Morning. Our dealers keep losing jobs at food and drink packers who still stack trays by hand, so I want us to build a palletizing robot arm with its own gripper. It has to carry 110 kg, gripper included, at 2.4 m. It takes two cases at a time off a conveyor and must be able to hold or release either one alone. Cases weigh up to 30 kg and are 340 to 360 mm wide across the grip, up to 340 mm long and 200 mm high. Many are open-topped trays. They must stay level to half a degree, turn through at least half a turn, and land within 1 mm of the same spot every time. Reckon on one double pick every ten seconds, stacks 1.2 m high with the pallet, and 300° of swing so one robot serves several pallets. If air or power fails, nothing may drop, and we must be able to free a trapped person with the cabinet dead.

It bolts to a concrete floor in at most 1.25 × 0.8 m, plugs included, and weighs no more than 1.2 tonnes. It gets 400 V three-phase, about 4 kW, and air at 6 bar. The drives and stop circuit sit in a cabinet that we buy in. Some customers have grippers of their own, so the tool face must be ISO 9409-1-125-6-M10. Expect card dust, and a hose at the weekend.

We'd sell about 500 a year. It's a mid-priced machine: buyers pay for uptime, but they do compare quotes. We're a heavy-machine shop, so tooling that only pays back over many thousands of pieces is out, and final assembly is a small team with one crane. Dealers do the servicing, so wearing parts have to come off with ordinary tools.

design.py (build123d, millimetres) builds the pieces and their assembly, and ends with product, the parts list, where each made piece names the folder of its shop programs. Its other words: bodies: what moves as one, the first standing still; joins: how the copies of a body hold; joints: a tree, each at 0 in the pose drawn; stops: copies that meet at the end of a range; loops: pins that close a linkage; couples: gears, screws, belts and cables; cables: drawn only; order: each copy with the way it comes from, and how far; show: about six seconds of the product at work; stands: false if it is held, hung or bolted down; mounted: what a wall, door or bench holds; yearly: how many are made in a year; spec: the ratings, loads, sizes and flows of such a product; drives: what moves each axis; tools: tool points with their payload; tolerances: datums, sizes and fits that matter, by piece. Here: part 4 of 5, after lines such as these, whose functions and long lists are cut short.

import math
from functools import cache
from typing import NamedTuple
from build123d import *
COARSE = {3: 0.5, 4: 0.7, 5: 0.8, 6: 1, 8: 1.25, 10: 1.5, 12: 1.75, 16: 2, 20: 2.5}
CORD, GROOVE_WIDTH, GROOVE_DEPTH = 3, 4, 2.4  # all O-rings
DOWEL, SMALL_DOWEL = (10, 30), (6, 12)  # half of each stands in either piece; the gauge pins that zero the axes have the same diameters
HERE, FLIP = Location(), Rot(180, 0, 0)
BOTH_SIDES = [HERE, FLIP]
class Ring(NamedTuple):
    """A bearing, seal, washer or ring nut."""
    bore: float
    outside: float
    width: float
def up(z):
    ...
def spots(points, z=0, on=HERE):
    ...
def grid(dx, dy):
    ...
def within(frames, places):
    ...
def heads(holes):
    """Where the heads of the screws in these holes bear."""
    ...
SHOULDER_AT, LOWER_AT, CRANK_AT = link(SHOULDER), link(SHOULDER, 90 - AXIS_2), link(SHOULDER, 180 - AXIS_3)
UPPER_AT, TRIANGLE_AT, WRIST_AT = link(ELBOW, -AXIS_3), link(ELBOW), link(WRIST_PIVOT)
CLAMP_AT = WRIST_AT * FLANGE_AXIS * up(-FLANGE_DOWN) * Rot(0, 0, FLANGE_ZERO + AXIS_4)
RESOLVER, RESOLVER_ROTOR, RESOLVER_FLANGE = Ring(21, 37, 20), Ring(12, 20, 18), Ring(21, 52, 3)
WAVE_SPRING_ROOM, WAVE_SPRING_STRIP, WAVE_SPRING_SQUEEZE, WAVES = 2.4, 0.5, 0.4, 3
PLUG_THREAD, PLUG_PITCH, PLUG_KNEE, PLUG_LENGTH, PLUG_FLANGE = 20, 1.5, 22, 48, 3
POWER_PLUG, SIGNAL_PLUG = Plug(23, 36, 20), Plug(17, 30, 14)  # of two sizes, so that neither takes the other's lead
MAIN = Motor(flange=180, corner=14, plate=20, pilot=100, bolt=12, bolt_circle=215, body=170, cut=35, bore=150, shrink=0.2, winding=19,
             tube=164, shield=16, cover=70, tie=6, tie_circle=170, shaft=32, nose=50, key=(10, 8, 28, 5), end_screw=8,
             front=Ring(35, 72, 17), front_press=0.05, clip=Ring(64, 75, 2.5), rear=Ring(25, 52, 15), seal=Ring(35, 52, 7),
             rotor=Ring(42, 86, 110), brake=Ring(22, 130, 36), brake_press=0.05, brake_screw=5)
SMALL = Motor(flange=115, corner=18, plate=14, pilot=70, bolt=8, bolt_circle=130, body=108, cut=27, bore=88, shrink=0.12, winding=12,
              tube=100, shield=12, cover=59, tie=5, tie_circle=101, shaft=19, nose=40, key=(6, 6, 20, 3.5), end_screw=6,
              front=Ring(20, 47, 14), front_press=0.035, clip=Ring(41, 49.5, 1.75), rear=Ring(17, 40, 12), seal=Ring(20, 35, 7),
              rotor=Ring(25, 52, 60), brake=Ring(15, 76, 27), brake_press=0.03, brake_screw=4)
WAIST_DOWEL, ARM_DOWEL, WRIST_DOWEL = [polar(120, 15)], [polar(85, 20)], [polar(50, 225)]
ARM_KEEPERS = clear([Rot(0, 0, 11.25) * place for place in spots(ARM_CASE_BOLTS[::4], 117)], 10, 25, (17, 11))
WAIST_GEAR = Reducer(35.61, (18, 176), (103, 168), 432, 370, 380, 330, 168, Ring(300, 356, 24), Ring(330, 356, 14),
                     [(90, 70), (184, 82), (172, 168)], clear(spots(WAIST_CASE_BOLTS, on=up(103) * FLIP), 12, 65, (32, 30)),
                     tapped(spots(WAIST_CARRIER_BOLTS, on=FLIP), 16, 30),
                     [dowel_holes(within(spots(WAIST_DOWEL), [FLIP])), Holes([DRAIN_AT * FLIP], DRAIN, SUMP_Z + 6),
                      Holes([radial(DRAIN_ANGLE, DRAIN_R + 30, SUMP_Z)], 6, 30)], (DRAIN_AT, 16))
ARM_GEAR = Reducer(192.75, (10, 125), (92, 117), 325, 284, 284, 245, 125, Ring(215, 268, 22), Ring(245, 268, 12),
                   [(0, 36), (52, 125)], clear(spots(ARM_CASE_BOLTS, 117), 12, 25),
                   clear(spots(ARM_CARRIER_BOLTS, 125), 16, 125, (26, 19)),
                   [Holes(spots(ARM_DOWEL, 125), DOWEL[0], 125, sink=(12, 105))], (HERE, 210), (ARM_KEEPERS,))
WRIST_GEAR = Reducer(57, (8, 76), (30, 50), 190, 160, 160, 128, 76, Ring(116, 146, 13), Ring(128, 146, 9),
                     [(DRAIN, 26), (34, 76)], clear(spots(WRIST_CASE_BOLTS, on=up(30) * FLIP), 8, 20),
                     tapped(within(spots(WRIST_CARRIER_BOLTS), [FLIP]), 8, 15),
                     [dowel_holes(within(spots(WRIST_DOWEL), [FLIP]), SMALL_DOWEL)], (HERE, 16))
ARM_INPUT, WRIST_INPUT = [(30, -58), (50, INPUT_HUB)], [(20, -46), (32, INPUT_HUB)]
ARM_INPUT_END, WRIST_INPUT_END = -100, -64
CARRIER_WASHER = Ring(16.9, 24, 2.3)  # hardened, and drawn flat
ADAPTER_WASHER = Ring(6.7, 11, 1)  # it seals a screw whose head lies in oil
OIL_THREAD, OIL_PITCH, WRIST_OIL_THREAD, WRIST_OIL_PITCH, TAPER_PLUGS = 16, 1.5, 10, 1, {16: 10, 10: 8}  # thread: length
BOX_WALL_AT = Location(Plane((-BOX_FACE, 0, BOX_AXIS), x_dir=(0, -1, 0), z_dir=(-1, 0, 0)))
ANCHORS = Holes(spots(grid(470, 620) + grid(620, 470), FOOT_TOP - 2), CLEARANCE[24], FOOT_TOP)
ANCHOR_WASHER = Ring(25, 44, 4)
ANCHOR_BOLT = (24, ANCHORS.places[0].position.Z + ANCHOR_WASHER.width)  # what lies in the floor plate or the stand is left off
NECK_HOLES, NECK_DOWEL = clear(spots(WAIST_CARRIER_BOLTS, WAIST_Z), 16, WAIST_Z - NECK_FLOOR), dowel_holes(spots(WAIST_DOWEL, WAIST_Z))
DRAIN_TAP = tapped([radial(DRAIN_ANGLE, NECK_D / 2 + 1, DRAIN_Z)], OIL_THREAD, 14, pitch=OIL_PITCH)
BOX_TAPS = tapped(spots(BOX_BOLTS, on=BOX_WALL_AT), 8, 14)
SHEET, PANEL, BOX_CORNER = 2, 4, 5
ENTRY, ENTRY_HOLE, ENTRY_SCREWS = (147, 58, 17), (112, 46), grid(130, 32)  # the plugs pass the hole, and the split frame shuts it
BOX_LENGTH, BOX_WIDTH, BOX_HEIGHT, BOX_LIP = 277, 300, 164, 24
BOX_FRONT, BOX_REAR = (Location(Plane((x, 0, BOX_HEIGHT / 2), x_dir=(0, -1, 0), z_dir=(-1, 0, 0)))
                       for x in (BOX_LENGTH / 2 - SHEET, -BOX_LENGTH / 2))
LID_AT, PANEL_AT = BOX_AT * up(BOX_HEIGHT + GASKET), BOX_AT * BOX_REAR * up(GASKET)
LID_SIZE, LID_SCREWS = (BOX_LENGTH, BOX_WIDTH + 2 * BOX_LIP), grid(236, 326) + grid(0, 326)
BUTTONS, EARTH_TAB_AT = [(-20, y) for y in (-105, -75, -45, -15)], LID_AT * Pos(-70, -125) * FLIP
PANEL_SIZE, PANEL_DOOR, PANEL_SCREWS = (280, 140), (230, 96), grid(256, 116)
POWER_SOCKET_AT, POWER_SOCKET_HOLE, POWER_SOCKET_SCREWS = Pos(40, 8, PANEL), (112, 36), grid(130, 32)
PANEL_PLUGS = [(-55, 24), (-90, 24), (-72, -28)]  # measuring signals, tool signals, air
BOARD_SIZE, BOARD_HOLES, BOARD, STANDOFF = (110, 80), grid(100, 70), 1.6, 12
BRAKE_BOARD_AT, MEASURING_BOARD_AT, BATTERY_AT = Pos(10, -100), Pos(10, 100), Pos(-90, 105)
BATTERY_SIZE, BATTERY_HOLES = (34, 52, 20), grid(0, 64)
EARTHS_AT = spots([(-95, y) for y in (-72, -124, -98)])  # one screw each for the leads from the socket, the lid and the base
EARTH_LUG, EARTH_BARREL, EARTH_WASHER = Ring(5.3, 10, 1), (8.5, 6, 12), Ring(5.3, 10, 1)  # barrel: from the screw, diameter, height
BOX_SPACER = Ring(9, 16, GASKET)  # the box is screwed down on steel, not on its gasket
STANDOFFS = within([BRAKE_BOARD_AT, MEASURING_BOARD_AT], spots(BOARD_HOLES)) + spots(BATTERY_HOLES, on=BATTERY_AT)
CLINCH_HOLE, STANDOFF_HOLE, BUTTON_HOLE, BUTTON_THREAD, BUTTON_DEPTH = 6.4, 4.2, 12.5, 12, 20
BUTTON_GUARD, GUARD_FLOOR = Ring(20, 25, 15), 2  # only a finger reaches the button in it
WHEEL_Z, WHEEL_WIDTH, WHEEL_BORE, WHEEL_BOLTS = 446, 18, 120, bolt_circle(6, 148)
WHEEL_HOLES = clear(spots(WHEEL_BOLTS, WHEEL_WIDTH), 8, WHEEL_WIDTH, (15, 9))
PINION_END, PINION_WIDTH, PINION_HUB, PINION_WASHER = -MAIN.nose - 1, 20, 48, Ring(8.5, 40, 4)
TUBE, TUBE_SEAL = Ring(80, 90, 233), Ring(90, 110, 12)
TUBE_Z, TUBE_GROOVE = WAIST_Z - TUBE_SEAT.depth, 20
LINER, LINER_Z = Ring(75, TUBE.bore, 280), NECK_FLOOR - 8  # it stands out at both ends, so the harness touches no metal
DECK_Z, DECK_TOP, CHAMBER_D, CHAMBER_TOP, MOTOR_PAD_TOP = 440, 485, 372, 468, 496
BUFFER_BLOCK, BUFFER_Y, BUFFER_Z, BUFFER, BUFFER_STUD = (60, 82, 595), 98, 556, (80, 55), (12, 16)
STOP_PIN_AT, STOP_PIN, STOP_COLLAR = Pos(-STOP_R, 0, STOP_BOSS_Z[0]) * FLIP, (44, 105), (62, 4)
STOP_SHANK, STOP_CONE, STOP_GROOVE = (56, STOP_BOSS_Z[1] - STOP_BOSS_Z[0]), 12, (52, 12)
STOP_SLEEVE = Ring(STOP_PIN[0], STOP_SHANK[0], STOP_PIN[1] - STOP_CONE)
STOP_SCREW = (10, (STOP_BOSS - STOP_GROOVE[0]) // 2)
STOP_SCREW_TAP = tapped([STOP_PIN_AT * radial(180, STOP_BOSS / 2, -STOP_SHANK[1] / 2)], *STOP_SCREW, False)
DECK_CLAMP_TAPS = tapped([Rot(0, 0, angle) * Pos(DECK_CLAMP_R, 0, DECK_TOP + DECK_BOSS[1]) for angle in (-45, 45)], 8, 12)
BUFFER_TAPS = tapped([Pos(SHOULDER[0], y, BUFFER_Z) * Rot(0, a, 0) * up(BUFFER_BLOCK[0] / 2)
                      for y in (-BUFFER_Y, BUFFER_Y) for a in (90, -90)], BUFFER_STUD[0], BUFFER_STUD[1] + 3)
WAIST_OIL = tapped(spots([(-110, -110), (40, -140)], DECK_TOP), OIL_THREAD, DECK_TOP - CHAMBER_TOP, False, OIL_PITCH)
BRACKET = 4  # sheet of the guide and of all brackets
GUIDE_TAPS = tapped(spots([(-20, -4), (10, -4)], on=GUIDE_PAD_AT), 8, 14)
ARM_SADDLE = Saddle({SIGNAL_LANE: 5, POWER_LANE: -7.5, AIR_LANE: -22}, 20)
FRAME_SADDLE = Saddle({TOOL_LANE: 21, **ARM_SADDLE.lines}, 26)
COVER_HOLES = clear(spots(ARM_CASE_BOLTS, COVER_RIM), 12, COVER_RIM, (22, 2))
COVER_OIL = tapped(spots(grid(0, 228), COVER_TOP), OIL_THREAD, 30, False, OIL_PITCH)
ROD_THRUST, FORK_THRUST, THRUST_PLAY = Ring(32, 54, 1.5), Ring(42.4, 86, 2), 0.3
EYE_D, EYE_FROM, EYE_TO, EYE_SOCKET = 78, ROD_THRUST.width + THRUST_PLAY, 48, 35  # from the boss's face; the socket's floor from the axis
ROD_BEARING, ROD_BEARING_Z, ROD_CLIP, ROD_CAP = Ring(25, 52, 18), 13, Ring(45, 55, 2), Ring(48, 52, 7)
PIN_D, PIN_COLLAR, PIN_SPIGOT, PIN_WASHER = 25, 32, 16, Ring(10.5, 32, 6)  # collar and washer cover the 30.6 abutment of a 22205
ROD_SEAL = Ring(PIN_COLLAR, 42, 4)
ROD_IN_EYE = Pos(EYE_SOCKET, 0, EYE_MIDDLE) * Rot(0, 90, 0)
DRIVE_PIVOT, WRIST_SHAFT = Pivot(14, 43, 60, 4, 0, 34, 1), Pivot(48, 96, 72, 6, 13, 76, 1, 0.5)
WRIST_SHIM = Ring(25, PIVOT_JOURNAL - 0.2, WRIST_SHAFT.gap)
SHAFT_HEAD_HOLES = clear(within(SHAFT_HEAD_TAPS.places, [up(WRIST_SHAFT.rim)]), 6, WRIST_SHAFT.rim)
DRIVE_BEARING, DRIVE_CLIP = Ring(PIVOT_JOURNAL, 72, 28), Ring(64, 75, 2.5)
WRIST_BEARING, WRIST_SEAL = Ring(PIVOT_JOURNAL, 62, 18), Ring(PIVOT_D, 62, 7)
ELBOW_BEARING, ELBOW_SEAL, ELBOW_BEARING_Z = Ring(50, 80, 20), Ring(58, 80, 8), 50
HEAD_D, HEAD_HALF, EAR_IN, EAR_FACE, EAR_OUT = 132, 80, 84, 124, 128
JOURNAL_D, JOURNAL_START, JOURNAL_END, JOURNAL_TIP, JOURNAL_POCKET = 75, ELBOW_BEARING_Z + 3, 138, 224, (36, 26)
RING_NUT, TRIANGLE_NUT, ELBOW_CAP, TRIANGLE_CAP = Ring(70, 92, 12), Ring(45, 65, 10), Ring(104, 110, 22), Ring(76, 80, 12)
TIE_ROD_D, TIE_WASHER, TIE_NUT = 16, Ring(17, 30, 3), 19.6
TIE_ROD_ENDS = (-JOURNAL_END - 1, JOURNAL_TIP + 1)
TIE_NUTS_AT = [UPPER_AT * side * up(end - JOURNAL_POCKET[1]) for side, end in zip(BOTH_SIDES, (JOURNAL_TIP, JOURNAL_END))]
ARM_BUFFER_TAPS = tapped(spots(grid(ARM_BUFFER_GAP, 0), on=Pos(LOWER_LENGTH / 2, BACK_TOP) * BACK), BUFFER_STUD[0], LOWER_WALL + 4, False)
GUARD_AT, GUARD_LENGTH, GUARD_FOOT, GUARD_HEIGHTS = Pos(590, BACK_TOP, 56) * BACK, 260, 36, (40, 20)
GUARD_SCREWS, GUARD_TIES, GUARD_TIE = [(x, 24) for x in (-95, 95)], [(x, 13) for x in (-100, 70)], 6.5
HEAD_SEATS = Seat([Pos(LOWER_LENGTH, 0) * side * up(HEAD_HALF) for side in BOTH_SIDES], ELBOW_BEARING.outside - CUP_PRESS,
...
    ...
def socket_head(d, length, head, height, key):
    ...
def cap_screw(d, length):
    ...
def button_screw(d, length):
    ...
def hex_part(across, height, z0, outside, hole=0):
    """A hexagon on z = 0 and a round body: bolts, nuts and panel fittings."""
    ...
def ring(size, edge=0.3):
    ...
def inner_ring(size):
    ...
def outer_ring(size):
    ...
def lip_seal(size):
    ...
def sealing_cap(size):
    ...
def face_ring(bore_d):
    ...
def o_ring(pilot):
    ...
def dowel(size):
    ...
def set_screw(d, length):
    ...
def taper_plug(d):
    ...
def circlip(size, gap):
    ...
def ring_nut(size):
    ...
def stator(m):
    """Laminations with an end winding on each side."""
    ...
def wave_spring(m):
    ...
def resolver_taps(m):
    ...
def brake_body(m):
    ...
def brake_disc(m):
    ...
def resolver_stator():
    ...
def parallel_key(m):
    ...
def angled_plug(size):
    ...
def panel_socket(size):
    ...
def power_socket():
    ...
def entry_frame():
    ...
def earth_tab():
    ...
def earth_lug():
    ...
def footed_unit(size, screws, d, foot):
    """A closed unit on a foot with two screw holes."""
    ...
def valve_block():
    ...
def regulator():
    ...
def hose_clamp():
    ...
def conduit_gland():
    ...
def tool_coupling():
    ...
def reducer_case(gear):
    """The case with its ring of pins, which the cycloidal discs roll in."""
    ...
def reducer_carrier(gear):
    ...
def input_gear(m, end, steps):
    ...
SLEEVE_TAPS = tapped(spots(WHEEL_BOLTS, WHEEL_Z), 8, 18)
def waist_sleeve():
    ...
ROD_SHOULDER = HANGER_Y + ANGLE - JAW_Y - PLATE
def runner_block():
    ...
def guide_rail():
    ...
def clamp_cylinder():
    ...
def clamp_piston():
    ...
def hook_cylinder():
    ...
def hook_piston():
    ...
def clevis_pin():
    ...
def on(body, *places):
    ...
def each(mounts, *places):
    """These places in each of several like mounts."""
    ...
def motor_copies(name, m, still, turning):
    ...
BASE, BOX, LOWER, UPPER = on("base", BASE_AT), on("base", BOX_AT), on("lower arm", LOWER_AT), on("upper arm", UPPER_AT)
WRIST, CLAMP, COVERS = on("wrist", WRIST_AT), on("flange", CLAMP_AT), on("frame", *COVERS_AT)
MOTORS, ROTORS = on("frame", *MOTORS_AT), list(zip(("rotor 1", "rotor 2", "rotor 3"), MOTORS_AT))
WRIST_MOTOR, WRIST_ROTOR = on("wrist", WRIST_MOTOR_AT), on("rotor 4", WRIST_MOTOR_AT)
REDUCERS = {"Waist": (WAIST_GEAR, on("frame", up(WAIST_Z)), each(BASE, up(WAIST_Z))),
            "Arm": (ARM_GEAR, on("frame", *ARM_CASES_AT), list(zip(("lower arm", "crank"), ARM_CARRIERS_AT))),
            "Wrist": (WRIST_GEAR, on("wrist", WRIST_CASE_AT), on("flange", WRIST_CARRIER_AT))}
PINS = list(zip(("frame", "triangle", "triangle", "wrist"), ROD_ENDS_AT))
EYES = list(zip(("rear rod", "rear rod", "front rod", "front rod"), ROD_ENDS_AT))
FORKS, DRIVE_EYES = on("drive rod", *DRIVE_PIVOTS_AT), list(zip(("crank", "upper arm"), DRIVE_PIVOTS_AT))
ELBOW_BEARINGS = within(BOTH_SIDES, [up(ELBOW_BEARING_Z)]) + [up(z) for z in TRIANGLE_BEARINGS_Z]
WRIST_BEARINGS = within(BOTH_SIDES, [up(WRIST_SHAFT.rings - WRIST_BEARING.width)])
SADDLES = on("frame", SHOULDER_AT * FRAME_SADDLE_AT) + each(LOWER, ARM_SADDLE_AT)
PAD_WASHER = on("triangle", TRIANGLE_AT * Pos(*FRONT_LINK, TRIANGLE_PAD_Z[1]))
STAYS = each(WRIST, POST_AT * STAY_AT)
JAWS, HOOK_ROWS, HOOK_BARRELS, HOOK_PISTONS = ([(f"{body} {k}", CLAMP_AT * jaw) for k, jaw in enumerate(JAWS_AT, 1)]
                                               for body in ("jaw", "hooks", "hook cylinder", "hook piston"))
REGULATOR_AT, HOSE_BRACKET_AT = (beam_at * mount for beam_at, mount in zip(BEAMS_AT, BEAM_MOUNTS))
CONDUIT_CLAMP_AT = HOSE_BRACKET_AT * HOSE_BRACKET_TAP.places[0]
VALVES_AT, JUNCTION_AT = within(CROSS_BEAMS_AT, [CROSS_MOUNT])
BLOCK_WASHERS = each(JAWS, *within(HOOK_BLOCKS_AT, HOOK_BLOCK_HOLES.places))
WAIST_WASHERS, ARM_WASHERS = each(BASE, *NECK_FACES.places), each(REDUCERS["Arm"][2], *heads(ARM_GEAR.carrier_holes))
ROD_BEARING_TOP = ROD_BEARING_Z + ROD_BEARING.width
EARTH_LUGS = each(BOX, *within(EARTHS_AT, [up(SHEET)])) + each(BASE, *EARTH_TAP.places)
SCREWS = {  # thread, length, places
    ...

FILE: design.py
    "Entry screw": (5, 25, each(BOX, *spots(ENTRY_SCREWS, ENTRY[2], BOX_FRONT))),
    "Lid screw": (5, 10, on("base", *spots(LID_SCREWS, SHEET, LID_AT))),
    "Panel screw": (5, 12, on("base", *spots(PANEL_SCREWS, PANEL, PANEL_AT))),
    "Earth screw": (5, 10, each(EARTH_LUGS, up(EARTH_LUG.width + EARTH_WASHER.width))),
    "Socket screw": (4, 10, on("base", *spots(POWER_SOCKET_SCREWS, 6, PANEL_AT * POWER_SOCKET_AT))),
    "Board screw": (3, 8, each(BOX, *within(STANDOFFS, [up(STANDOFF + BOARD)]))),
    "Waist carrier screw": (16, 65, each(WAIST_WASHERS, up(CARRIER_WASHER.width))),
    "Waist case screw": (12, 55, each(REDUCERS["Waist"][1], *heads(WAIST_GEAR.case_holes))),
    "Centre gear screw": (8, 25, each(on("centre gear", up(WHEEL_Z)), *heads(WHEEL_HOLES))),
    "Pinion screw": (8, 25, each(ROTORS[:1], up(PINION_END - PINION_WASHER.width) * FLIP)),
    "Arm case screw": (10, 30, each(REDUCERS["Arm"][1], *heads(ARM_KEEPERS))),
    "Arm carrier screw": (16, 130, each(ARM_WASHERS, up(CARRIER_WASHER.width))),
    "Cover screw": (12, 70, each(COVERS, *heads(COVER_HOLES))),
    "Arm input screw": (8, 70, each(ROTORS[1:], up(ARM_INPUT_END) * FLIP)),
    "Guard screw": (6, 12, each(LOWER, *spots(GUARD_SCREWS, SHEET, GUARD_AT))),
    "Guide screw": (8, 16, on("frame", *within(GUIDE_TAPS.places, [up(BRACKET)]))),
    "Saddle screw": (5, 30, each(SADDLES[:1], *FRAME_SADDLE.holes.places) + each(SADDLES[1:], *ARM_SADDLE.holes.places)),
    "Pivot screw": (12, 30, each(FORKS, up(DRIVE_PIVOT.top)) + each(WRIST, up(WRIST_SHAFT.top - WRIST_SHAFT.sunk))),
    "Shaft head screw": (6, 16, each(WRIST, *SHAFT_HEAD_HOLES.places)),
    "Pin screw": (10, 70, each(PINS, up(ROD_BEARING_TOP + PIN_WASHER.width))),
    "Pad screw": (10, 16, each(PAD_WASHER, up(TOOL_WASHER.width))),
    "Adapter screw": (6, 30, each(WRIST_MOTOR, *ADAPTER_HOLES.places)),
    "Wrist case screw": (8, 35, each(REDUCERS["Wrist"][1], *WRIST_GEAR.case_holes.places)),
    "Wrist input screw": (6, 40, each(WRIST_ROTOR, up(WRIST_INPUT_END) * FLIP)),
    "Disc screw": (8, 25, each(CLAMP, *heads(DISC_HOLES))),
    "Post screw": (8, 16, each(WRIST, *within([POST_AT], heads(POST_HOLES)))),
    "Stay screw": (6, 12, each(WRIST, *within([POST_AT], heads(STAY_HOLES)))),
    "Tool screw": (10, 25, each(CLAMP, *within(DISC_TAPS.places, [up(TOP_PLATE + TOOL_WASHER.width)]))),
    "Beam screw": (8, 16, each(CLAMP, *BEAM_SCREWS_AT)),
    "Unit screw": (5, 10, each(CLAMP, *within([REGULATOR_AT, HOSE_BRACKET_AT], spots(BEAM_MOUNT_SCREWS, UNIT_FOOT)),
                               *within([VALVES_AT, JUNCTION_AT], spots(CROSS_MOUNT_SCREWS, UNIT_FOOT)))),
    "Rail screw": (5, 20, each(CLAMP, *within(RAILS_AT, heads(RAIL_HOLES)))),
    "Angle screw": (8, 20, each(CLAMP, *HANGER_SCREWS_AT)),
    "Plate bracket screw": (8, 30, each(CLAMP, *HEAVY_SCREWS_AT)),
    "Fixed plate screw": (8, 30, each(CLAMP, *(FIXED_AT * place * up(HEAVY_ANGLE) for place in FIXED_TAPS.places))),
    "Cylinder screw": (8, 20, each(CLAMP, *within(CYLINDERS_AT, spots(CYLINDER_SCREWS, ANGLE)))),
    "Carriage screw": (5, 16, each(JAWS, *CARRIAGE_HOLES.places)),
    "Jaw screw": (8, 20, each(JAWS, *spots(JAW_SCREWS, ANGLE))),
    "Hook bearing screw": (6, 55, each(BLOCK_WASHERS, up(BLOCK_WASHER.width))),
    "Clevis foot screw": (6, 30, each(JAWS, *CLEVIS_FOOT_HOLES.places)),
}

COPIES = {
    "Base": BASE, "Waist drain plug": each(BASE, *DRAIN_TAP.places), "Anchor washer": each(BASE, *ANCHORS.places),
    "Anchor bolt": each(BASE, *within(ANCHORS.places, [up(ANCHOR_WASHER.width)])),
    "Entry frame": each(BOX, BOX_FRONT), "Entry nut": each(BOX, *within(spots(ENTRY_SCREWS, -SHEET, BOX_FRONT), [FLIP])),
    "Connector box": BOX, "Box gasket": each(BASE, BOX_WALL_AT), "Box lid": on("base", LID_AT), "Lid gasket": each(BOX, up(BOX_HEIGHT)),
    "Box corner": each(BOX, *spots(grid(BOX_LENGTH - BOX_CORNER, BOX_WIDTH - BOX_CORNER))), "Earth tab": on("base", EARTH_TAB_AT),
    "Connector panel": on("base", PANEL_AT), "Panel gasket": each(BOX, BOX_REAR), "Power socket": on("base", PANEL_AT * POWER_SOCKET_AT),
    **{name: on("base", place) for name, place in zip(("Signal socket", "Tool socket", "Air inlet"), spots(PANEL_PLUGS, PANEL, PANEL_AT))},
    "Button guard": on("base", *spots(BUTTONS, SHEET, LID_AT)), "Brake button": on("base", *spots(BUTTONS, SHEET + GUARD_FLOOR, LID_AT)),
    "Button nut": on("base", *within(spots(BUTTONS, on=LID_AT), [FLIP])), "Standoff": each(BOX, *STANDOFFS),
    "Lid nut": each(BOX, *within(spots(LID_SCREWS, BOX_HEIGHT - SHEET), [FLIP])), "Earth nut": each(BOX, *within(EARTHS_AT, [FLIP])),
    "Earth lug": EARTH_LUGS, "Earth washer": each(EARTH_LUGS, up(EARTH_LUG.width)), "Box spacer": each(BASE, *BOX_TAPS.places),
    "Panel nut": each(BOX, *within(spots(PANEL_SCREWS, -SHEET, BOX_REAR), [FLIP])),
    "Brake board": each(BOX, BRAKE_BOARD_AT * up(STANDOFF)), "Measuring board": each(BOX, MEASURING_BOARD_AT * up(STANDOFF)),
    "Battery": each(BOX, BATTERY_AT * up(STANDOFF)),
    "Cable tube": each(BASE, up(TUBE_Z)), "Tube O-ring": each(BASE, up(TUBE_Z + TUBE_GROOVE)), "Tube liner": each(BASE, up(LINER_Z)),
    "Tube seal": on("frame", up(CHAMBER_TOP + TUBE_SEAL.width) * FLIP),
    "Waist reducer input": on("centre gear", HERE), "Centre gear": on("centre gear", up(WHEEL_Z)),
    "Waist pinion": ROTORS[:1], "Pinion washer": each(ROTORS[:1], up(PINION_END) * FLIP),
    "Frame": on("frame", HERE), "Stop pin": on("frame", STOP_PIN_AT),
    "Damper": on("frame", *BUFFER_TAPS.places) + each(LOWER, *ARM_BUFFER_TAPS.places),
    "Harness guide": on("frame", SHOULDER_AT), "Frame saddle": SADDLES[:1], "Arm saddle": SADDLES[1:],
    "Stop sleeve": on("frame", STOP_PIN_AT * up(STOP_CONE)), "Stop pin screw": on("frame", *STOP_SCREW_TAP.places),
    "Oil plug": each(COVERS, *COVER_OIL.places) + on("frame", *WAIST_OIL.places),
    "Gearbox cover": COVERS, "Arm reducer input": ROTORS[1:], "Wrist reducer input": WRIST_ROTOR,

    "Waist carrier washer": WAIST_WASHERS, "Arm carrier washer": ARM_WASHERS, "Adapter washer": each(WRIST_MOTOR, *heads(ADAPTER_HOLES)),
    **{f"{name} {part}": places for name, (gear, cases, carriers) in REDUCERS.items() for part, places in {
        "reducer case": cases, "reducer carrier": carriers, "main bearing outer": each(cases, *map(up, gear.bearings_z)),
        "main bearing inner": each(carriers, *map(up, gear.bearings_z)), "reducer seal": each(cases, up(gear.case[0] + 1)),
        "reducer O-ring": each(cases, up(gear.case[1] - 4)),
        "face O-ring": each(carriers, gear.face_ring[0] * up(GROOVE_DEPTH / 2))}.items()},
    **motor_copies("Motor", MAIN, MOTORS, ROTORS), **motor_copies("Wrist motor", SMALL, WRIST_MOTOR, WRIST_ROTOR),
    "Lower arm": LOWER, "Cable guard": each(LOWER, GUARD_AT), "Crank": on("crank", CRANK_AT), "Drive rod": FORKS[:1], "Upper arm": UPPER,
    "Carrier dowel": each(each(BASE, *NECK_DOWEL.places) + each(REDUCERS["Arm"][2], *spots(ARM_DOWEL)), up(-DOWEL[1] / 2)),
    "Drive shaft": FORKS, "Drive cup": FORKS, "Drive bearing inner": each(FORKS, up(-DRIVE_PIVOT.rings)),
    "Fork thrust washer": each(FORKS, *within(BOTH_SIDES, [up(FORK_FACE - FORK_THRUST.width)])),
    "Drive bearing outer": each(DRIVE_EYES, up(-DRIVE_PIVOT.rings)), "Drive circlip": each(DRIVE_EYES, up(DRIVE_PIVOT.rings)),
    "Right journal": UPPER, "Left journal": each(UPPER, FLIP), "Elbow spacer": UPPER,
    "Tie rod": UPPER, "Tie washer": on("upper arm", *TIE_NUTS_AT),
    "Tie nut": each(on("upper arm", *TIE_NUTS_AT), up(TIE_WASHER.width)), "Ring nut": each(UPPER, *EAR_SEATS.places),
    "Elbow cap": each(UPPER, EAR_SEATS.places[1]), "Elbow bearing inner": each(UPPER, *ELBOW_BEARINGS),
    "Elbow bearing outer": each(on("lower arm", UPPER_AT), *ELBOW_BEARINGS[:2]) + each(on("triangle", UPPER_AT), *ELBOW_BEARINGS[2:]),
    "Elbow seal": each(each(LOWER, *HEAD_SEATS.places) + on("triangle", TRIANGLE_AT * TRIANGLE_SEATS[1].places[0]), FLIP),
    "Triangle": on("triangle", TRIANGLE_AT), "Triangle nut": each(UPPER, up(TRIANGLE_BEARINGS_Z[1] + ELBOW_BEARING.width)),
    "Triangle cap": on("triangle", TRIANGLE_AT * up(TRIANGLE_HUB_Z[1] + 2 - TRIANGLE_CAP.width)), "Pad washer": PAD_WASHER,
    "Rod pin": PINS, "Pin washer": each(PINS, up(ROD_BEARING_TOP)), "Rod bearing inner": each(PINS, up(ROD_BEARING_Z)),
    "Rod eye": EYES, "Rod bearing outer": each(EYES, up(ROD_BEARING_Z)), "Rod circlip": each(EYES, up(ROD_BEARING_TOP)),
    "Rod seal": each(EYES, up(ROD_BEARING_Z - ROD_SEAL.width - 2)), "Rod thrust washer": PINS,
    "Rod cap": each(EYES, up(EYE_TO + 1 - ROD_CAP.width)), "Rear rod": each(EYES[:1], ROD_IN_EYE), "Front rod": each(EYES[2:3], ROD_IN_EYE),
    "Wrist housing": WRIST, "Wrist shaft": WRIST, "Wrist cup": WRIST, "Wrist shim": each(WRIST, up(WRIST_SHAFT.end)),
    "Wrist bearing inner": each(WRIST, *WRIST_BEARINGS),
    "Wrist bearing outer": each(on("upper arm", WRIST_AT), *WRIST_BEARINGS), "Wrist seal": each(each(UPPER, *TIP_SEATS.places), FLIP),
    "Wrist adapter": WRIST_MOTOR, "Adapter O-ring": each(WRIST_MOTOR, up(-ADAPTER / 2)), "Tool disc": CLAMP,
    "Disc dowel": each(CLAMP, DISC_PINS.places[0] * up(-SMALL_DOWEL[1] / 2)),
    "Wrist oil plug": each(WRIST, *BARREL_OIL.places) + each(CLAMP, *DISC_DRAIN.places),
    "Hose post": each(WRIST, POST_AT), "Hose stay": STAYS, "Cable bracket": WRIST,
    "Bracket screw": each(WRIST, *within(BRACKET_TAPS.places, [up(BRACKET)])), "Tool coupling": each(WRIST, *COUPLING_TAP.places),
    "Hose clamp": on("frame", *DECK_CLAMP_TAPS.places) + each(LOWER, *HARNESS_TAP.places) + each(UPPER, INNER_CLAMP_AT, OUTER_CLAMP_AT)
    + each(WRIST, *WRIST_CLAMP_TAP.places, *BARREL_CLAMP_TAPS.places) + each(STAYS, *STAY_CLAMP_TAPS.places),
    "Stud nut": each(each(WRIST, *COUPLING_TAP.places) + each(CLAMP, CONDUIT_CLAMP_AT), up(-BRACKET) * FLIP),
    "Conduit gland": each(CLAMP, CONDUIT_CLAMP_AT),
    "Top plate": CLAMP, "Tool spigot": CLAMP, "Tool dowel": each(CLAMP, TOP_DOWEL.places[0] * up(-10)),
    "Tool washer": each(CLAMP, *within(DISC_TAPS.places, [up(TOP_PLATE)])),
    "Long beam": each(CLAMP, *BEAMS_AT), "Cross beam": each(CLAMP, *CROSS_BEAMS_AT), "Hose bracket": each(CLAMP, HOSE_BRACKET_AT),
    "Regulator": each(CLAMP, REGULATOR_AT), "Valve block": each(CLAMP, VALVES_AT), "Junction box": each(CLAMP, JUNCTION_AT),
    "Guide rail": each(CLAMP, *RAILS_AT),
    "Runner block": [(JAWS[k // 2][0], CLAMP_AT * rail * Pos(0, RAIL_Y - RUNNER_Y)) for k, rail in enumerate(RAILS_AT)],
    "Plate bracket": each(CLAMP, *within([FIXED_AT], PLATE_BRACKETS)), "Fixed plate": each(CLAMP, FIXED_AT),
    "Cylinder hanger": each(CLAMP, *HANGERS_AT), "Clamp cylinder": each(CLAMP, *CYLINDERS_AT),
    "Clamp piston": each(JAWS, Pos(0, ROD_Z, -ROD_SHOULDER - PLATE)), "Piston nut": each(JAWS, Pos(0, ROD_Z, ANGLE)),
    "Carriage": JAWS, "Jaw plate": JAWS, "Grip pad": JAWS + each(CLAMP, *(FIXED_AT * Pos(x, 0) for x in ZONES)),
    "Hook bearing": each(JAWS, *HOOK_BLOCKS_AT), "Hook bearing washer": BLOCK_WASHERS,
    "Hook shaft": each(HOOK_ROWS, HOOK_AXIS), "Hook lever": each(HOOK_ROWS, HOOK_AXIS),
    "Hook arm": each(HOOK_ROWS, *within([HOOK_AXIS], HOOK_ARMS_AT)), "Hook bar": each(HOOK_ROWS, HOOK_AXIS * HOOK_BAR_AT),
    "Hook": each(HOOK_ROWS, *within([HOOK_AXIS * HOOK_BAR_AT], HOOKS_AT)), "Clevis foot": JAWS,
    "Hook cylinder": each(HOOK_BARRELS, FOOT_PIN_AT), "Hook piston": each(HOOK_PISTONS, FOOT_PIN_AT * Pos(0, -HOOK_STROKE)),
    "Clevis pin": each(JAWS, FOOT_PIN_AT) + each(HOOK_PISTONS, LEVER_PIN_AT),
    "Clevis clip": each(each(JAWS, FOOT_PIN_AT) + each(HOOK_PISTONS, LEVER_PIN_AT), up(-13.12)),
    **{name: places for name, (_, _, places) in SCREWS.items()},
}


def placed(name, piece=None):
    piece = cap_screw(*SCREWS[name][:2]) if piece is None else piece
    return [place * piece for _, place in COPIES[name]]


if __name__ == "__main__":
    clinch_nut = turned(-0.9, [(CLINCH_HOLE, 0), (8.7, 2)], [(5, 2)], 0)
    assembly = Compound(children=[
        *placed("Base", make_base()),  # Base
        *placed("Waist drain plug", taper_plug(OIL_THREAD)),  # Waist drain plug
        *placed("Anchor washer", ring(ANCHOR_WASHER, 0)),  # Anchor washer
        *placed("Anchor bolt", hex_part(36, 15, -ANCHOR_BOLT[1], [(ANCHOR_BOLT[0], 1)])),  # Anchor bolt
        *placed("Connector box", make_connector_box()),  # Connector box
        *placed("Box corner", make_box_corner()),  # Box corner
        *placed("Box gasket", make_box_gasket()),  # Box gasket
        *placed("Box spacer", ring(BOX_SPACER, 0)),  # Box spacer
        *placed("Entry frame", entry_frame()),  # Entry frame
        *placed("Entry nut", clinch_nut),  # Entry nut
        *placed("Box lid", make_box_lid()),  # Box lid
        *placed("Lid gasket", make_lid_gasket()),  # Lid gasket
        *placed("Connector panel", make_connector_panel()),  # Connector panel
        *placed("Panel gasket", make_panel_gasket()),  # Panel gasket
        *placed("Power socket", power_socket()),  # Power socket
        *placed("Signal socket", panel_socket(SIGNAL_PLUG)),  # Signal socket
        *placed("Tool socket", panel_socket(POWER_PLUG)),  # Tool socket
        *placed("Air inlet", hex_part(27, 8, -14, [(PLUG_THREAD, 1), (22, 34)], 9)),  # Air inlet
        *placed("Button guard", make_button_guard()),  # Button guard
        *placed("Brake button", turned(-BUTTON_DEPTH, [(8, -14), (BUTTON_THREAD, 0), (16, 3), (9, 6)])),  # Brake button
        *placed("Button nut", plate(hexagon(15), 0, 2.5, openings=[disc(BUTTON_THREAD)])),  # Button nut
        *placed("Standoff", ring(Ring(3, STANDOFF_HOLE, STANDOFF), 0)),  # Standoff
        *placed("Lid nut", clinch_nut),  # Lid nut
        *placed("Earth nut", clinch_nut),  # Earth nut
        *placed("Earth tab", earth_tab()),  # Earth tab
        *placed("Earth lug", earth_lug()),  # Earth lug
        *placed("Earth washer", ring(EARTH_WASHER, 0)),  # Earth washer
        *placed("Panel nut", clinch_nut),  # Panel nut
        *placed("Brake board", make_brake_board()),  # Brake board
        *placed("Measuring board", make_measuring_board()),  # Measuring board
        *placed("Battery", footed_unit(BATTERY_SIZE, BATTERY_HOLES, 3, BOARD)),  # Battery
        *placed("Cable tube", make_cable_tube()),  # Cable tube
        *placed("Tube liner", make_tube_liner()),  # Tube liner
        *placed("Tube O-ring", o_ring(TUBE.outside)),  # Tube O-ring
        *placed("Tube seal", lip_seal(TUBE_SEAL)),  # Tube seal
        *placed("Waist reducer input", waist_sleeve()),  # Waist reducer input
        *placed("Centre gear", make_centre_gear()),  # Centre gear
        *placed("Waist pinion", make_waist_pinion()),  # Waist pinion
        *placed("Pinion washer", ring(PINION_WASHER)),  # Pinion washer
        *placed("Frame", make_frame()),  # Frame
        *placed("Stop pin", make_stop_pin()),  # Stop pin
        *placed("Stop sleeve", ring(STOP_SLEEVE)),  # Stop sleeve
        *placed("Damper", turned(-BUFFER_STUD[1], [(BUFFER_STUD[0], 0), BUFFER])),  # Damper
        *placed("Oil plug", socket_head(OIL_THREAD, 12, 21, 3, 8)),  # Oil plug
        *placed("Gearbox cover", make_gearbox_cover()),  # Gearbox cover
        *placed("Arm reducer input", input_gear(MAIN, ARM_INPUT_END, ARM_INPUT)),  # Arm reducer input
        *placed("Wrist reducer input", input_gear(SMALL, WRIST_INPUT_END, WRIST_INPUT)),  # Wrist reducer input
        *placed("Waist reducer case", reducer_case(WAIST_GEAR)),  # Waist reducer case
        *placed("Waist reducer carrier", reducer_carrier(WAIST_GEAR)),  # Waist reducer carrier
        *placed("Waist main bearing outer", outer_ring(WAIST_GEAR.bearing)),  # Waist main bearing outer
        *placed("Waist main bearing inner", inner_ring(WAIST_GEAR.bearing)),  # Waist main bearing inner
        *placed("Waist reducer seal", lip_seal(WAIST_GEAR.seal)),  # Waist reducer seal
        *placed("Waist reducer O-ring", o_ring(WAIST_GEAR.pilot)),  # Waist reducer O-ring
        *placed("Waist face O-ring", face_ring(WAIST_GEAR.face_ring[1])),  # Waist face O-ring
        *placed("Arm reducer case", reducer_case(ARM_GEAR)),  # Arm reducer case
        *placed("Arm reducer carrier", reducer_carrier(ARM_GEAR)),  # Arm reducer carrier
        *placed("Arm main bearing outer", outer_ring(ARM_GEAR.bearing)),  # Arm main bearing outer
        *placed("Arm main bearing inner", inner_ring(ARM_GEAR.bearing)),  # Arm main bearing inner
        *placed("Arm reducer seal", lip_seal(ARM_GEAR.seal)),  # Arm reducer seal
        *placed("Arm reducer O-ring", o_ring(ARM_GEAR.pilot)),  # Arm reducer O-ring
        *placed("Arm face O-ring", face_ring(ARM_GEAR.face_ring[1])),  # Arm face O-ring
        *placed("Wrist reducer case", reducer_case(WRIST_GEAR)),  # Wrist reducer case
        *placed("Wrist reducer carrier", reducer_carrier(WRIST_GEAR)),  # Wrist reducer carrier
        *placed("Wrist main bearing outer", outer_ring(WRIST_GEAR.bearing)),  # Wrist main bearing outer
        *placed("Wrist main bearing inner", inner_ring(WRIST_GEAR.bearing)),  # Wrist main bearing inner
        *placed("Wrist reducer seal", lip_seal(WRIST_GEAR.seal)),  # Wrist reducer seal
        *placed("Wrist reducer O-ring", o_ring(WRIST_GEAR.pilot)),  # Wrist reducer O-ring
        *placed("Wrist face O-ring", face_ring(WRIST_GEAR.face_ring[1])),  # Wrist face O-ring
        *placed("Motor flange", make_motor_flange()),  # Motor flange
        *placed("Motor housing", make_motor_housing()),  # Motor housing
        *placed("Motor end shield", make_motor_end_shield()),  # Motor end shield
        *placed("Motor cover", make_motor_cover()),  # Motor cover
        *placed("Motor stator", stator(MAIN)),  # Motor stator
        *placed("Motor seal", lip_seal(MAIN.seal)),  # Motor seal
        *placed("Motor O-ring", o_ring(MAIN.pilot)),  # Motor O-ring
        *placed("Motor front bearing outer", outer_ring(MAIN.front)),  # Motor front bearing outer
        *placed("Motor rear bearing outer", outer_ring(MAIN.rear)),  # Motor rear bearing outer
        *placed("Motor brake", brake_body(MAIN)),  # Motor brake
        *placed("Motor resolver", resolver_stator()),  # Motor resolver
        *placed("Motor power plug", angled_plug(POWER_PLUG)),  # Motor power plug
        *placed("Motor signal plug", angled_plug(SIGNAL_PLUG)),  # Motor signal plug
        *placed("Motor circlip", circlip(MAIN.clip, 12)),  # Motor circlip
        *placed("Motor wave spring", wave_spring(MAIN)),  # Motor wave spring
        *placed("Motor bearing O-ring", face_ring(MAIN.rear.outside - 1)),  # Motor bearing O-ring
        *placed("Motor shaft", make_motor_shaft()),  # Motor shaft
        *placed("Motor rotor", ring(MAIN.rotor)),  # Motor rotor
        *placed("Motor key", parallel_key(MAIN)),  # Motor key
        *placed("Motor front bearing inner", inner_ring(MAIN.front)),  # Motor front bearing inner
        *placed("Motor rear bearing inner", inner_ring(MAIN.rear)),  # Motor rear bearing inner
        *placed("Motor brake disc", brake_disc(MAIN)),  # Motor brake disc
        *placed("Motor resolver rotor", ring(RESOLVER_ROTOR)),  # Motor resolver rotor
        *placed("Wrist motor flange", make_wrist_motor_flange()),  # Wrist motor flange
        *placed("Wrist motor housing", make_wrist_motor_housing()),  # Wrist motor housing
        *placed("Wrist motor end shield", make_wrist_motor_end_shield()),  # Wrist motor end shield
        *placed("Wrist motor cover", make_wrist_motor_cover()),  # Wrist motor cover
        *placed("Wrist motor stator", stator(SMALL)),  # Wrist motor stator
        *placed("Wrist motor seal", lip_seal(SMALL.seal)),  # Wrist motor seal
        *placed("Wrist motor O-ring", o_ring(SMALL.pilot)),  # Wrist motor O-ring
        *placed("Wrist motor front bearing outer", outer_ring(SMALL.front)),  # Wrist motor front bearing outer
        *placed("Wrist motor rear bearing outer", outer_ring(SMALL.rear)),  # Wrist motor rear bearing outer
        *placed("Wrist motor brake", brake_body(SMALL)),  # Wrist motor brake
        *placed("Wrist motor resolver", resolver_stator()),  # Wrist motor resolver
        *placed("Wrist motor power plug", angled_plug(POWER_PLUG)),  # Wrist motor power plug
        *placed("Wrist motor signal plug", angled_plug(SIGNAL_PLUG)),  # Wrist motor signal plug
        *placed("Wrist motor circlip", circlip(SMALL.clip, 12)),  # Wrist motor circlip
        *placed("Wrist motor wave spring", wave_spring(SMALL)),  # Wrist motor wave spring
        *placed("Wrist motor bearing O-ring", face_ring(SMALL.rear.outside - 1)),  # Wrist motor bearing O-ring
        *placed("Wrist motor shaft", make_wrist_motor_shaft()),  # Wrist motor shaft
        *placed("Wrist motor rotor", ring(SMALL.rotor)),  # Wrist motor rotor
        *placed("Wrist motor key", parallel_key(SMALL)),  # Wrist motor key
        *placed("Wrist motor front bearing inner", inner_ring(SMALL.front)),  # Wrist motor front bearing inner
        *placed("Wrist motor rear bearing inner", inner_ring(SMALL.rear)),  # Wrist motor rear bearing inner
        *placed("Wrist motor brake disc", brake_disc(SMALL)),  # Wrist motor brake disc
        *placed("Wrist motor resolver rotor", ring(RESOLVER_ROTOR)),  # Wrist motor resolver rotor
        *placed("Lower arm", make_lower_arm()),  # Lower arm
        *placed("Cable guard", make_cable_guard()),  # Cable guard
        *placed("Harness guide", make_harness_guide()),  # Harness guide
        *placed("Frame saddle", make_frame_saddle()),  # Frame saddle
        *placed("Arm saddle", make_arm_saddle()),  # Arm saddle
        *placed("Crank", make_crank()),  # Crank
        *placed("Carrier dowel", dowel(DOWEL)),  # Carrier dowel
        *placed("Drive rod", make_drive_rod()),  # Drive rod
        *placed("Upper arm", make_upper_arm()),  # Upper arm
        *placed("Drive shaft", make_drive_shaft()),  # Drive shaft
        *placed("Drive cup", make_drive_cup()),  # Drive cup
        *placed("Fork thrust washer", make_fork_thrust_washer()),  # Fork thrust washer
        *placed("Drive bearing inner", inner_ring(DRIVE_BEARING)),  # Drive bearing inner
        *placed("Drive bearing outer", outer_ring(DRIVE_BEARING)),  # Drive bearing outer
        *placed("Drive circlip", circlip(DRIVE_CLIP, 14)),  # Drive circlip
        *placed("Right journal", make_right_journal()),  # Right journal
        *placed("Left journal", make_left_journal()),  # Left journal
        *placed("Elbow spacer", make_elbow_spacer()),  # Elbow spacer
        *placed("Tie rod", make_tie_rod()),  # Tie rod
        *placed("Tie washer", ring(TIE_WASHER)),  # Tie washer
        *placed("Tie nut", hex_part(24, 14.8, 1, [(22, TIE_NUT)], TIE_ROD_D)),  # Tie nut
        *placed("Ring nut", ring_nut(RING_NUT)),  # Ring nut
        *placed("Elbow cap", make_elbow_cap()),  # Elbow cap
        *placed("Elbow bearing inner", inner_ring(ELBOW_BEARING)),  # Elbow bearing inner
        *placed("Elbow bearing outer", outer_ring(ELBOW_BEARING)),  # Elbow bearing outer
        *placed("Elbow seal", lip_seal(ELBOW_SEAL)),  # Elbow seal
        *placed("Triangle", make_triangle()),  # Triangle
        *placed("Triangle nut", ring_nut(TRIANGLE_NUT)),  # Triangle nut
        *placed("Triangle cap", sealing_cap(TRIANGLE_CAP)),  # Triangle cap
        *placed("Pad washer", ring(TOOL_WASHER)),  # Pad washer
        *placed("Rod pin", make_rod_pin()),  # Rod pin
        *placed("Rod thrust washer", ring(ROD_THRUST, 0)),  # Rod thrust washer
        *placed("Pin washer", ring(PIN_WASHER)),  # Pin washer
        *placed("Rod bearing inner", inner_ring(ROD_BEARING)),  # Rod bearing inner
        *placed("Rod eye", make_rod_eye()),  # Rod eye
        *placed("Rod bearing outer", outer_ring(ROD_BEARING)),  # Rod bearing outer
        *placed("Rod circlip", circlip(ROD_CLIP, 12)),  # Rod circlip
        *placed("Rod seal", lip_seal(ROD_SEAL)),  # Rod seal
        *placed("Rod cap", sealing_cap(ROD_CAP)),  # Rod cap
        *placed("Rear rod", make_rear_rod()),  # Rear rod
        *placed("Front rod", make_front_rod()),  # Front rod
        *placed("Wrist housing", make_wrist_housing()),  # Wrist housing
        *placed("Wrist shaft", make_wrist_shaft()),  # Wrist shaft
        *placed("Wrist cup", make_wrist_cup()),  # Wrist cup
        *placed("Wrist shim", ring(WRIST_SHIM, 0)),  # Wrist shim
        *placed("Wrist bearing inner", inner_ring(WRIST_BEARING)),  # Wrist bearing inner
        *placed("Wrist bearing outer", outer_ring(WRIST_BEARING)),  # Wrist bearing outer
        *placed("Wrist seal", lip_seal(WRIST_SEAL)),  # Wrist seal
        *placed("Wrist adapter", make_wrist_adapter()),  # Wrist adapter
        *placed("Adapter O-ring", o_ring(WRIST_GEAR.pilot)),  # Adapter O-ring
        *placed("Adapter washer", ring(ADAPTER_WASHER)),  # Adapter washer
        *placed("Waist carrier washer", ring(CARRIER_WASHER)),  # Waist carrier washer
        *placed("Arm carrier washer", ring(CARRIER_WASHER)),  # Arm carrier washer
        *placed("Tool disc", make_tool_disc()),  # Tool disc
        *placed("Disc dowel", dowel(SMALL_DOWEL)),  # Disc dowel
        *placed("Wrist oil plug", taper_plug(WRIST_OIL_THREAD)),  # Wrist oil plug
        *placed("Hose post", make_hose_post()),  # Hose post
        *placed("Hose stay", make_hose_stay()),  # Hose stay
        *placed("Cable bracket", make_cable_bracket()),  # Cable bracket
        *placed("Tool coupling", tool_coupling()),  # Tool coupling
        *placed("Hose clamp", hose_clamp()),  # Hose clamp
        *placed("Conduit gland", conduit_gland()),  # Conduit gland
        *placed("Stud nut", hex_part(13, 4, 0, [(12, 4)], STUD[0])),  # Stud nut
        *placed("Top plate", make_top_plate()),  # Top plate
        *placed("Tool spigot", make_tool_spigot()),  # Tool spigot
        *placed("Tool dowel", turned(0, [(DISC_DOWEL.d, 20)])),  # Tool dowel
        *placed("Tool washer", ring(TOOL_WASHER)),  # Tool washer
        *placed("Long beam", make_long_beam()),  # Long beam
        *placed("Cross beam", make_cross_beam()),  # Cross beam
        *placed("Hose bracket", make_hose_bracket()),  # Hose bracket
        *placed("Regulator", regulator()),  # Regulator
        *placed("Valve block", valve_block()),  # Valve block
        *placed("Junction box", footed_unit(JUNCTION_BOX, CROSS_MOUNT_SCREWS, 5, UNIT_FOOT)),  # Junction box
        *placed("Guide rail", guide_rail()),  # Guide rail
        *placed("Runner block", runner_block()),  # Runner block
        *placed("Plate bracket", make_plate_bracket()),  # Plate bracket
        *placed("Fixed plate", make_fixed_plate()),  # Fixed plate
        *placed("Cylinder hanger", make_cylinder_hanger()),  # Cylinder hanger
        *placed("Clamp cylinder", clamp_cylinder()),  # Clamp cylinder
        *placed("Clamp piston", clamp_piston()),  # Clamp piston
        *placed("Piston nut", hex_part(24, 10.5, 1, [(23, PISTON_NUT)], ROD_THREAD[0])),  # Piston nut
        *placed("Carriage", make_carriage()),  # Carriage
        *placed("Jaw plate", make_jaw_plate()),  # Jaw plate
        *placed("Grip pad", make_grip_pad()),  # Grip pad
        *placed("Hook bearing", make_hook_bearing()),  # Hook bearing
        *placed("Hook bearing washer", ring(BLOCK_WASHER, 0)),  # Hook bearing washer
        *placed("Hook shaft", make_hook_shaft()),  # Hook shaft
        *placed("Hook lever", make_hook_lever()),  # Hook lever
        *placed("Hook arm", make_hook_arm()),  # Hook arm
        *placed("Hook bar", make_hook_bar()),  # Hook bar
        *placed("Hook", make_hook()),  # Hook
        *placed("Clevis foot", make_clevis_foot()),  # Clevis foot
        *placed("Hook cylinder", hook_cylinder()),  # Hook cylinder
        *placed("Hook piston", hook_piston()),  # Hook piston
        *placed("Clevis pin", clevis_pin()),  # Clevis pin
        *placed("Clevis clip", circlip(CLEVIS_CLIP, 7)),  # Clevis clip
        *placed("Motor screw"),  # Motor screw
        *placed("Motor tie screw"),  # Motor tie screw
        *placed("Motor brake screw"),  # Motor brake screw
        *placed("Motor resolver screw"),  # Motor resolver screw

        *placed("Motor plug screw"),  # Motor plug screw
        *placed("Wrist motor screw"),  # Wrist motor screw
        *placed("Wrist motor tie screw"),  # Wrist motor tie screw
        *placed("Wrist motor brake screw"),  # Wrist motor brake screw
        *placed("Wrist motor resolver screw"),  # Wrist motor resolver screw
        *placed("Wrist motor plug screw"),  # Wrist motor plug screw
        *placed("Lifting screw"),  # Lifting screw
        *placed("Box screw"),  # Box screw
        *placed("Entry screw"),  # Entry screw
        *placed("Lid screw"),  # Lid screw
        *placed("Panel screw"),  # Panel screw
        *placed("Earth screw"),  # Earth screw
        *placed("Socket screw"),  # Socket screw
        *placed("Board screw"),  # Board screw
        *placed("Waist carrier screw"),  # Waist carrier screw
        *placed("Waist case screw"),  # Waist case screw
        *placed("Centre gear screw"),  # Centre gear screw
        *placed("Pinion screw"),  # Pinion screw
        *placed("Stop pin screw", set_screw(*STOP_SCREW)),  # Stop pin screw
        *placed("Arm case screw"),  # Arm case screw
        *placed("Arm carrier screw"),  # Arm carrier screw
        *placed("Cover screw"),  # Cover screw
        *placed("Arm input screw"),  # Arm input screw
        *placed("Guard screw"),  # Guard screw
        *placed("Guide screw"),  # Guide screw
        *placed("Saddle screw"),  # Saddle screw
        *placed("Pad screw"),  # Pad screw
        *placed("Pivot screw"),  # Pivot screw
        *placed("Shaft head screw"),  # Shaft head screw
        *placed("Pin screw"),  # Pin screw
        *placed("Adapter screw"),  # Adapter screw
        *placed("Wrist case screw"),  # Wrist case screw
        *placed("Wrist input screw"),  # Wrist input screw
        *placed("Disc screw"),  # Disc screw
        *placed("Post screw"),  # Post screw
        *placed("Stay screw"),  # Stay screw
        *placed("Bracket screw", button_screw(*BRACKET_SCREW)),  # Bracket screw
        *placed("Tool screw"),  # Tool screw
        *placed("Beam screw"),  # Beam screw
        *placed("Unit screw"),  # Unit screw
        *placed("Rail screw"),  # Rail screw
        *placed("Angle screw"),  # Angle screw
        *placed("Plate bracket screw"),  # Plate bracket screw
        *placed("Fixed plate screw"),  # Fixed plate screw
        *placed("Cylinder screw"),  # Cylinder screw
        *placed("Carriage screw"),  # Carriage screw
        *placed("Jaw screw"),  # Jaw screw
        *placed("Hook bearing screw"),  # Hook bearing screw
        *placed("Clevis foot screw"),  # Clevis foot screw
    ])


# ---------------------------------------------------------------- parts list

WHITE, IRON, CAST_ALLOY, ALLOY, STEEL = "#eeeeea paint", "ductile iron", "aluminium A356", "aluminium 6061-T6", "alloy steel 42CrMo4"
MADE = {
    (IRON, WHITE): ["Base", "Frame", "Gearbox cover", "Lower arm", "Crank", "Drive rod", "Upper arm", "Triangle", "Wrist housing"],
    (CAST_ALLOY, WHITE): [f"{motor} {part}" for motor in ("Motor", "Wrist motor") for part in ("flange", "end shield", "cover")],
    ("aluminium 6063-T6", WHITE): ["Motor housing", "Wrist motor housing"],
    (STEEL, "steel"): ["Motor shaft", "Wrist motor shaft", "Left journal", "Right journal", "Tie rod", "Rod pin", "Centre gear",
                       "Elbow spacer"],
    ("case-hardening steel 16MnCr5", "steel"): ["Waist pinion"],
    (STEEL, WHITE): ["Drive shaft", "Drive cup", "Wrist shaft", "Wrist cup"],
    (STEEL, "blackened steel"): ["Tool disc", "Tool spigot"],
    ("structural steel S355", "blackened steel"): ["Stop pin"],
    ("structural steel S355", WHITE): ["Rod eye", "Rear rod", "Front rod"],
    ("structural steel S355", "steel"): ["Cable tube"],
    ("mild steel S235", "zinc steel"): ["Hose post", "Hose stay", "Cable bracket", "Hose bracket", "Connector panel", "Harness guide"],
    ("steel DC01", "light grey paint"): ["Connector box", "Box lid"],
    ("mild steel S235", "light grey paint"): ["Box corner"],
    ("steel DC01", "#6e6e6e paint"): ["Cable guard"],
    (ALLOY, WHITE): ["Elbow cap"],
    (ALLOY, "aluminium"): ["Wrist adapter", "Jaw plate", "Carriage", "Button guard", "Clevis foot"],
    (ALLOY, "#a3a19b paint"): ["Fixed plate"],
    (ALLOY, "#33373b paint"): ["Top plate", "Long beam", "Cross beam", "Plate bracket", "Cylinder hanger"],
    ("stainless steel 304", "stainless steel"): ["Hook shaft", "Hook", "Hook lever", "Hook arm", "Hook bar"],
    ("acetal (POM)", "grey plastic"): ["Hook bearing", "Fork thrust washer", "Frame saddle", "Arm saddle"],
    ("PA6", "black plastic"): ["Tube liner"],
    ("rubber EPDM", "black rubber"): ["Box gasket", "Panel gasket"],
    ("foam", "black rubber"): ["Lid gasket"],  # closed-cell EPDM
    ("rubber NR", "#a3a19b plastic"): ["Grip pad"],
    ("FR4", "green plastic"): ["Brake board", "Measuring board"],
}


def thread(d, pitch, z0, z1, male=True):
    return {"male": male, "d": d, "pitch": pitch, "from": [0, 0, z0], "to": [0, 0, z1]}


def threads_in(holes):
    return [{"male": False, "d": holes.d, "pitch": holes.pitch, "from": place.position, "to": (place * up(-holes.depth)).position}
            for place in holes.places]


def bought(name, grams, finish="steel", material="steel", threads=()):
    return {"bought": name, "grams": grams, "finish": finish, "material": material, "threads": list(threads)}


def sized(name, size):
    return f"{name} {size.bore} x {size.outside} x {size.width}"


def seal_entry(size, grams):
    return bought(sized("radial shaft seal NBR", size), grams, "black rubber", "rubber NBR")


def o_ring_entry(pilot):
    return {"bought": f"ORING {pilot - 5}x{CORD}"}


def circlip_entry(bearing, clip, grams):
    return bought(f"circlip DIN 472 {bearing.outside} x {clip.width}", grams, "blackened steel", "spring steel") | {"flexible": True}


def bearing_entries(piece, name, size, grams):
    return {f"{piece} {part}": bought(sized(name, size), round(grams * share)) for part, share in (("inner", 0.35), ("outer", 0.65))}


def motor_entries(name, m, rating, braking, bearings, grams):
    motor, brake, resolver = f"frameless servo motor {rating} with thermistor", f"spring-applied brake 24 V {braking}", "resolver size 15, 7 V 10 kHz"
    parts = {"stator": bought(motor, grams[0], "copper"), "rotor": bought(motor, grams[1]),
             "brake": bought(brake, grams[2], "blackened steel", threads=threads_in(resolver_taps(m))), "brake disc": bought(brake, grams[3]),
             "resolver": bought(resolver, 90), "resolver rotor": bought(resolver, 25),
             **bearing_entries("front bearing", f"ball bearing {bearings[0]}-2RS C3", m.front, grams[4]),
             **bearing_entries("rear bearing", f"ball bearing {bearings[1]}-2RS C3", m.rear, grams[7]),
             "seal": seal_entry(m.seal, 12), "O-ring": o_ring_entry(m.pilot),
             "key": bought("parallel key DIN 6885 A {} x {} x {}".format(*m.key), grams[5]),
             "circlip": circlip_entry(m.front, m.clip, grams[6]), "bearing O-ring": {"bought": f"ORING {m.rear.outside - 1}x{CORD}"},
             "wave spring": bought(f"wave spring washer for ball bearing {bearings[1]}, 3.6 mm free, 140 N at {WAVE_SPRING_ROOM} mm", 2,
                                   "blackened steel", "spring steel") | {"flexible": True},
             "power plug": bought("keyed angled power connector M23, 8 poles, with sealed flange, 630 V 30 A", 120, "chrome", "zinc"),
             "signal plug": bought("keyed angled signal connector M17, 12 poles, with sealed flange, 60 V 3 A", 70, "chrome", "zinc")}
    return {f"{name} {part}": entry for part, entry in parts.items()}


def reducer_entries(name, model, grams, case_finish="steel"):
    gear = REDUCERS[name][0]
    unit = f"cycloidal reducer {model}, ratio {gear.ratio}, with main bearings and lip seal"
    parts = {"reducer case": bought(unit, grams[0], case_finish),
             "reducer carrier": bought(unit, grams[1], case_finish, threads=threads_in(gear.carrier_holes) * bool(gear.carrier_holes.pitch)),
             "reducer input": bought(unit, grams[2], threads=threads_in(SLEEVE_TAPS) * (gear is WAIST_GEAR)),
             "main bearing outer": bought(unit, grams[3]), "main bearing inner": bought(unit, grams[4]),
             "reducer seal": bought(unit, grams[5], "black rubber", "rubber NBR"), "reducer O-ring": o_ring_entry(gear.pilot),
             "face O-ring": {"bought": f"ORING {gear.face_ring[1]}x{CORD}"}}
    return {f"{name} {part}": entry for part, entry in parts.items()}


STUD_THREAD = [thread(STUD[0], COARSE[STUD[0]], 0, -STUD[1])]
RING_NUT_THREAD = thread(RING_NUT.bore, 2, JOURNAL_END, EAR_FACE + 1)
TRIANGLE_NUT_THREAD = thread(TRIANGLE_NUT.bore, 1.5, JOURNAL_TIP, TRIANGLE_BEARINGS_Z[1] + ELBOW_BEARING.width + 1)
TIE_ROD_THREADS = [thread(TIE_ROD_D, COARSE[TIE_ROD_D], end, end - math.copysign(34, end)) for end in TIE_ROD_ENDS]
CLAMP_CYLINDER = ("air cylinder ISO 15552 50 x 100 with extended rod, two reed switches, fitting, "
                  "and pilot-operated non-return valve with hand release at the rod's end")
HOOK_ACTUATOR = ("compact air cylinder ISO 21287 40 x 60 with swivel eye, rod clevis, fitting, "  # the clevis takes the same pin as the foot
                 "and pilot-operated non-return valve with hand release at the eye's end")
GUIDE = "linear guide size 20, rail 220 mm with runner block"

PIECES = {name: {"folder": name.lower().replace(" ", "_"), "material": material, "finish": finish}
          for (material, finish), names in MADE.items() for name in names}
PIECES["Left journal"]["threads"] = [RING_NUT_THREAD]
PIECES["Right journal"]["threads"] = [RING_NUT_THREAD, TRIANGLE_NUT_THREAD]
PIECES["Tie rod"]["threads"] = TIE_ROD_THREADS
PIECES |= {
    **{name: {"bought": f"ISO4762 M{d}x{length}"} for name, (d, length, _) in SCREWS.items()},
    **{name: bought(f"socket-head tie bolt M{d} x {length}, class 8.8", round(d * d * length / 155),
                    threads=[thread(d, COARSE[d], 30 - length, -length)])
       for name, (d, length, _) in SCREWS.items() if name.endswith("tie screw")},
    **motor_entries("Motor", MAIN, "400 V 5.5 kW 24 Nm", "26 W 45 Nm", (6207, 6205), (10400, 3600, 2850, 450, 290, 17, 18, 128)),
    **motor_entries("Wrist motor", SMALL, "400 V 1.5 kW 5 Nm", "14 W 6 Nm", (6204, 6203), (2000, 730, 700, 110, 110, 5, 6, 65)),
    **reducer_entries("Waist", "RV-320C", (27000, 38000, 6000, 2700, 1400, 300), WHITE),
    **reducer_entries("Arm", "RV-500N", (13500, 37500, 700, 1500, 750, 100)),
    **reducer_entries("Wrist", "RV-40E", (3000, 5200, 170, 300, 150, 30), "blackened steel"),
    **bearing_entries("Drive bearing", "sealed spherical roller bearing BS2-2207", DRIVE_BEARING, 520),
    **bearing_entries("Elbow bearing", "tapered roller bearing 32010", ELBOW_BEARING, 380),
    **bearing_entries("Wrist bearing", "tapered roller bearing 32007", WRIST_BEARING, 230),
    **bearing_entries("Rod bearing", "spherical roller bearing 22205", ROD_BEARING, 180), "Rod seal": seal_entry(ROD_SEAL, 4),
    "Tube seal": seal_entry(TUBE_SEAL, 60), "Elbow seal": seal_entry(ELBOW_SEAL, 25), "Wrist seal": seal_entry(WRIST_SEAL, 15),
    "Tube O-ring": o_ring_entry(TUBE.outside), "Adapter O-ring": o_ring_entry(WRIST_GEAR.pilot),
    **{f"{name} carrier washer": bought(sized("hardened conical washer for socket screws", CARRIER_WASHER), 4, "blackened steel", "spring steel")
       for name in ("Waist", "Arm")},
    "Adapter washer": bought(sized("bonded washer, steel with NBR lip,", ADAPTER_WASHER), 0.5),
    "Carrier dowel": {"bought": "ISO2338 {}x{}".format(*DOWEL)}, "Disc dowel": {"bought": "ISO2338 {}x{}".format(*SMALL_DOWEL)},
    "Wrist shim": bought("set of shim rings DIN 988 25 x 35", 4), "Stop pin screw": {"bought": "ISO4026 M{}x{}".format(*STOP_SCREW)},
    **{name: bought(f"taper plug DIN 906 M{d}x{pitch}", grams, threads=[thread(d, pitch, 0, -TAPER_PLUGS[d])]) for name, d, pitch, grams in (
        ("Waist drain plug", OIL_THREAD, OIL_PITCH, 13), ("Wrist oil plug", WRIST_OIL_THREAD, WRIST_OIL_PITCH, 4))},
    "Entry frame": bought("split cable entry frame size 24 with ten slit grommets", 130, "black plastic", "PA6"), "Entry nut": {"bought": "CLINCH M5"},
    "Anchor bolt": bought("hexagon foundation bolt M24, class 8.8", 260, "blackened steel", threads=[thread(ANCHOR_BOLT[0], 3, 0, -ANCHOR_BOLT[1])]),
    "Anchor washer": {"bought": "ISO7089 M24"},
    "Tie washer": {"bought": "ISO7089 M16"}, "Tie nut": {"bought": "ISO7040 M16"}, "Stud nut": {"bought": "ISO4035 M8"},
    "Piston nut": bought("lock nut DIN 985 M16x1.5", 34, "zinc steel", threads=[thread(*ROD_THREAD[:2], 0, PISTON_NUT, False)]),
    "Lid nut": {"bought": "CLINCH M5"}, "Panel nut": {"bought": "CLINCH M5"}, "Earth nut": {"bought": "CLINCH M5"},
    "Standoff": {"bought": f"STANDOFF M3x{STANDOFF}"}, "Earth tab": bought("weld-on earth terminal 6.3 x 0.8", 1),
    "Earth lug": bought("angled ring terminal M5 for 4 mm2, tinned", 2, "zinc steel", "copper"),
    "Earth washer": bought("serrated lock washer DIN 6798 A 5.3", 0.3, "zinc steel", "spring steel"),  # drawn plain
    "Box spacer": bought(sized("washer DIN 1441", BOX_SPACER), 2, "zinc steel"),
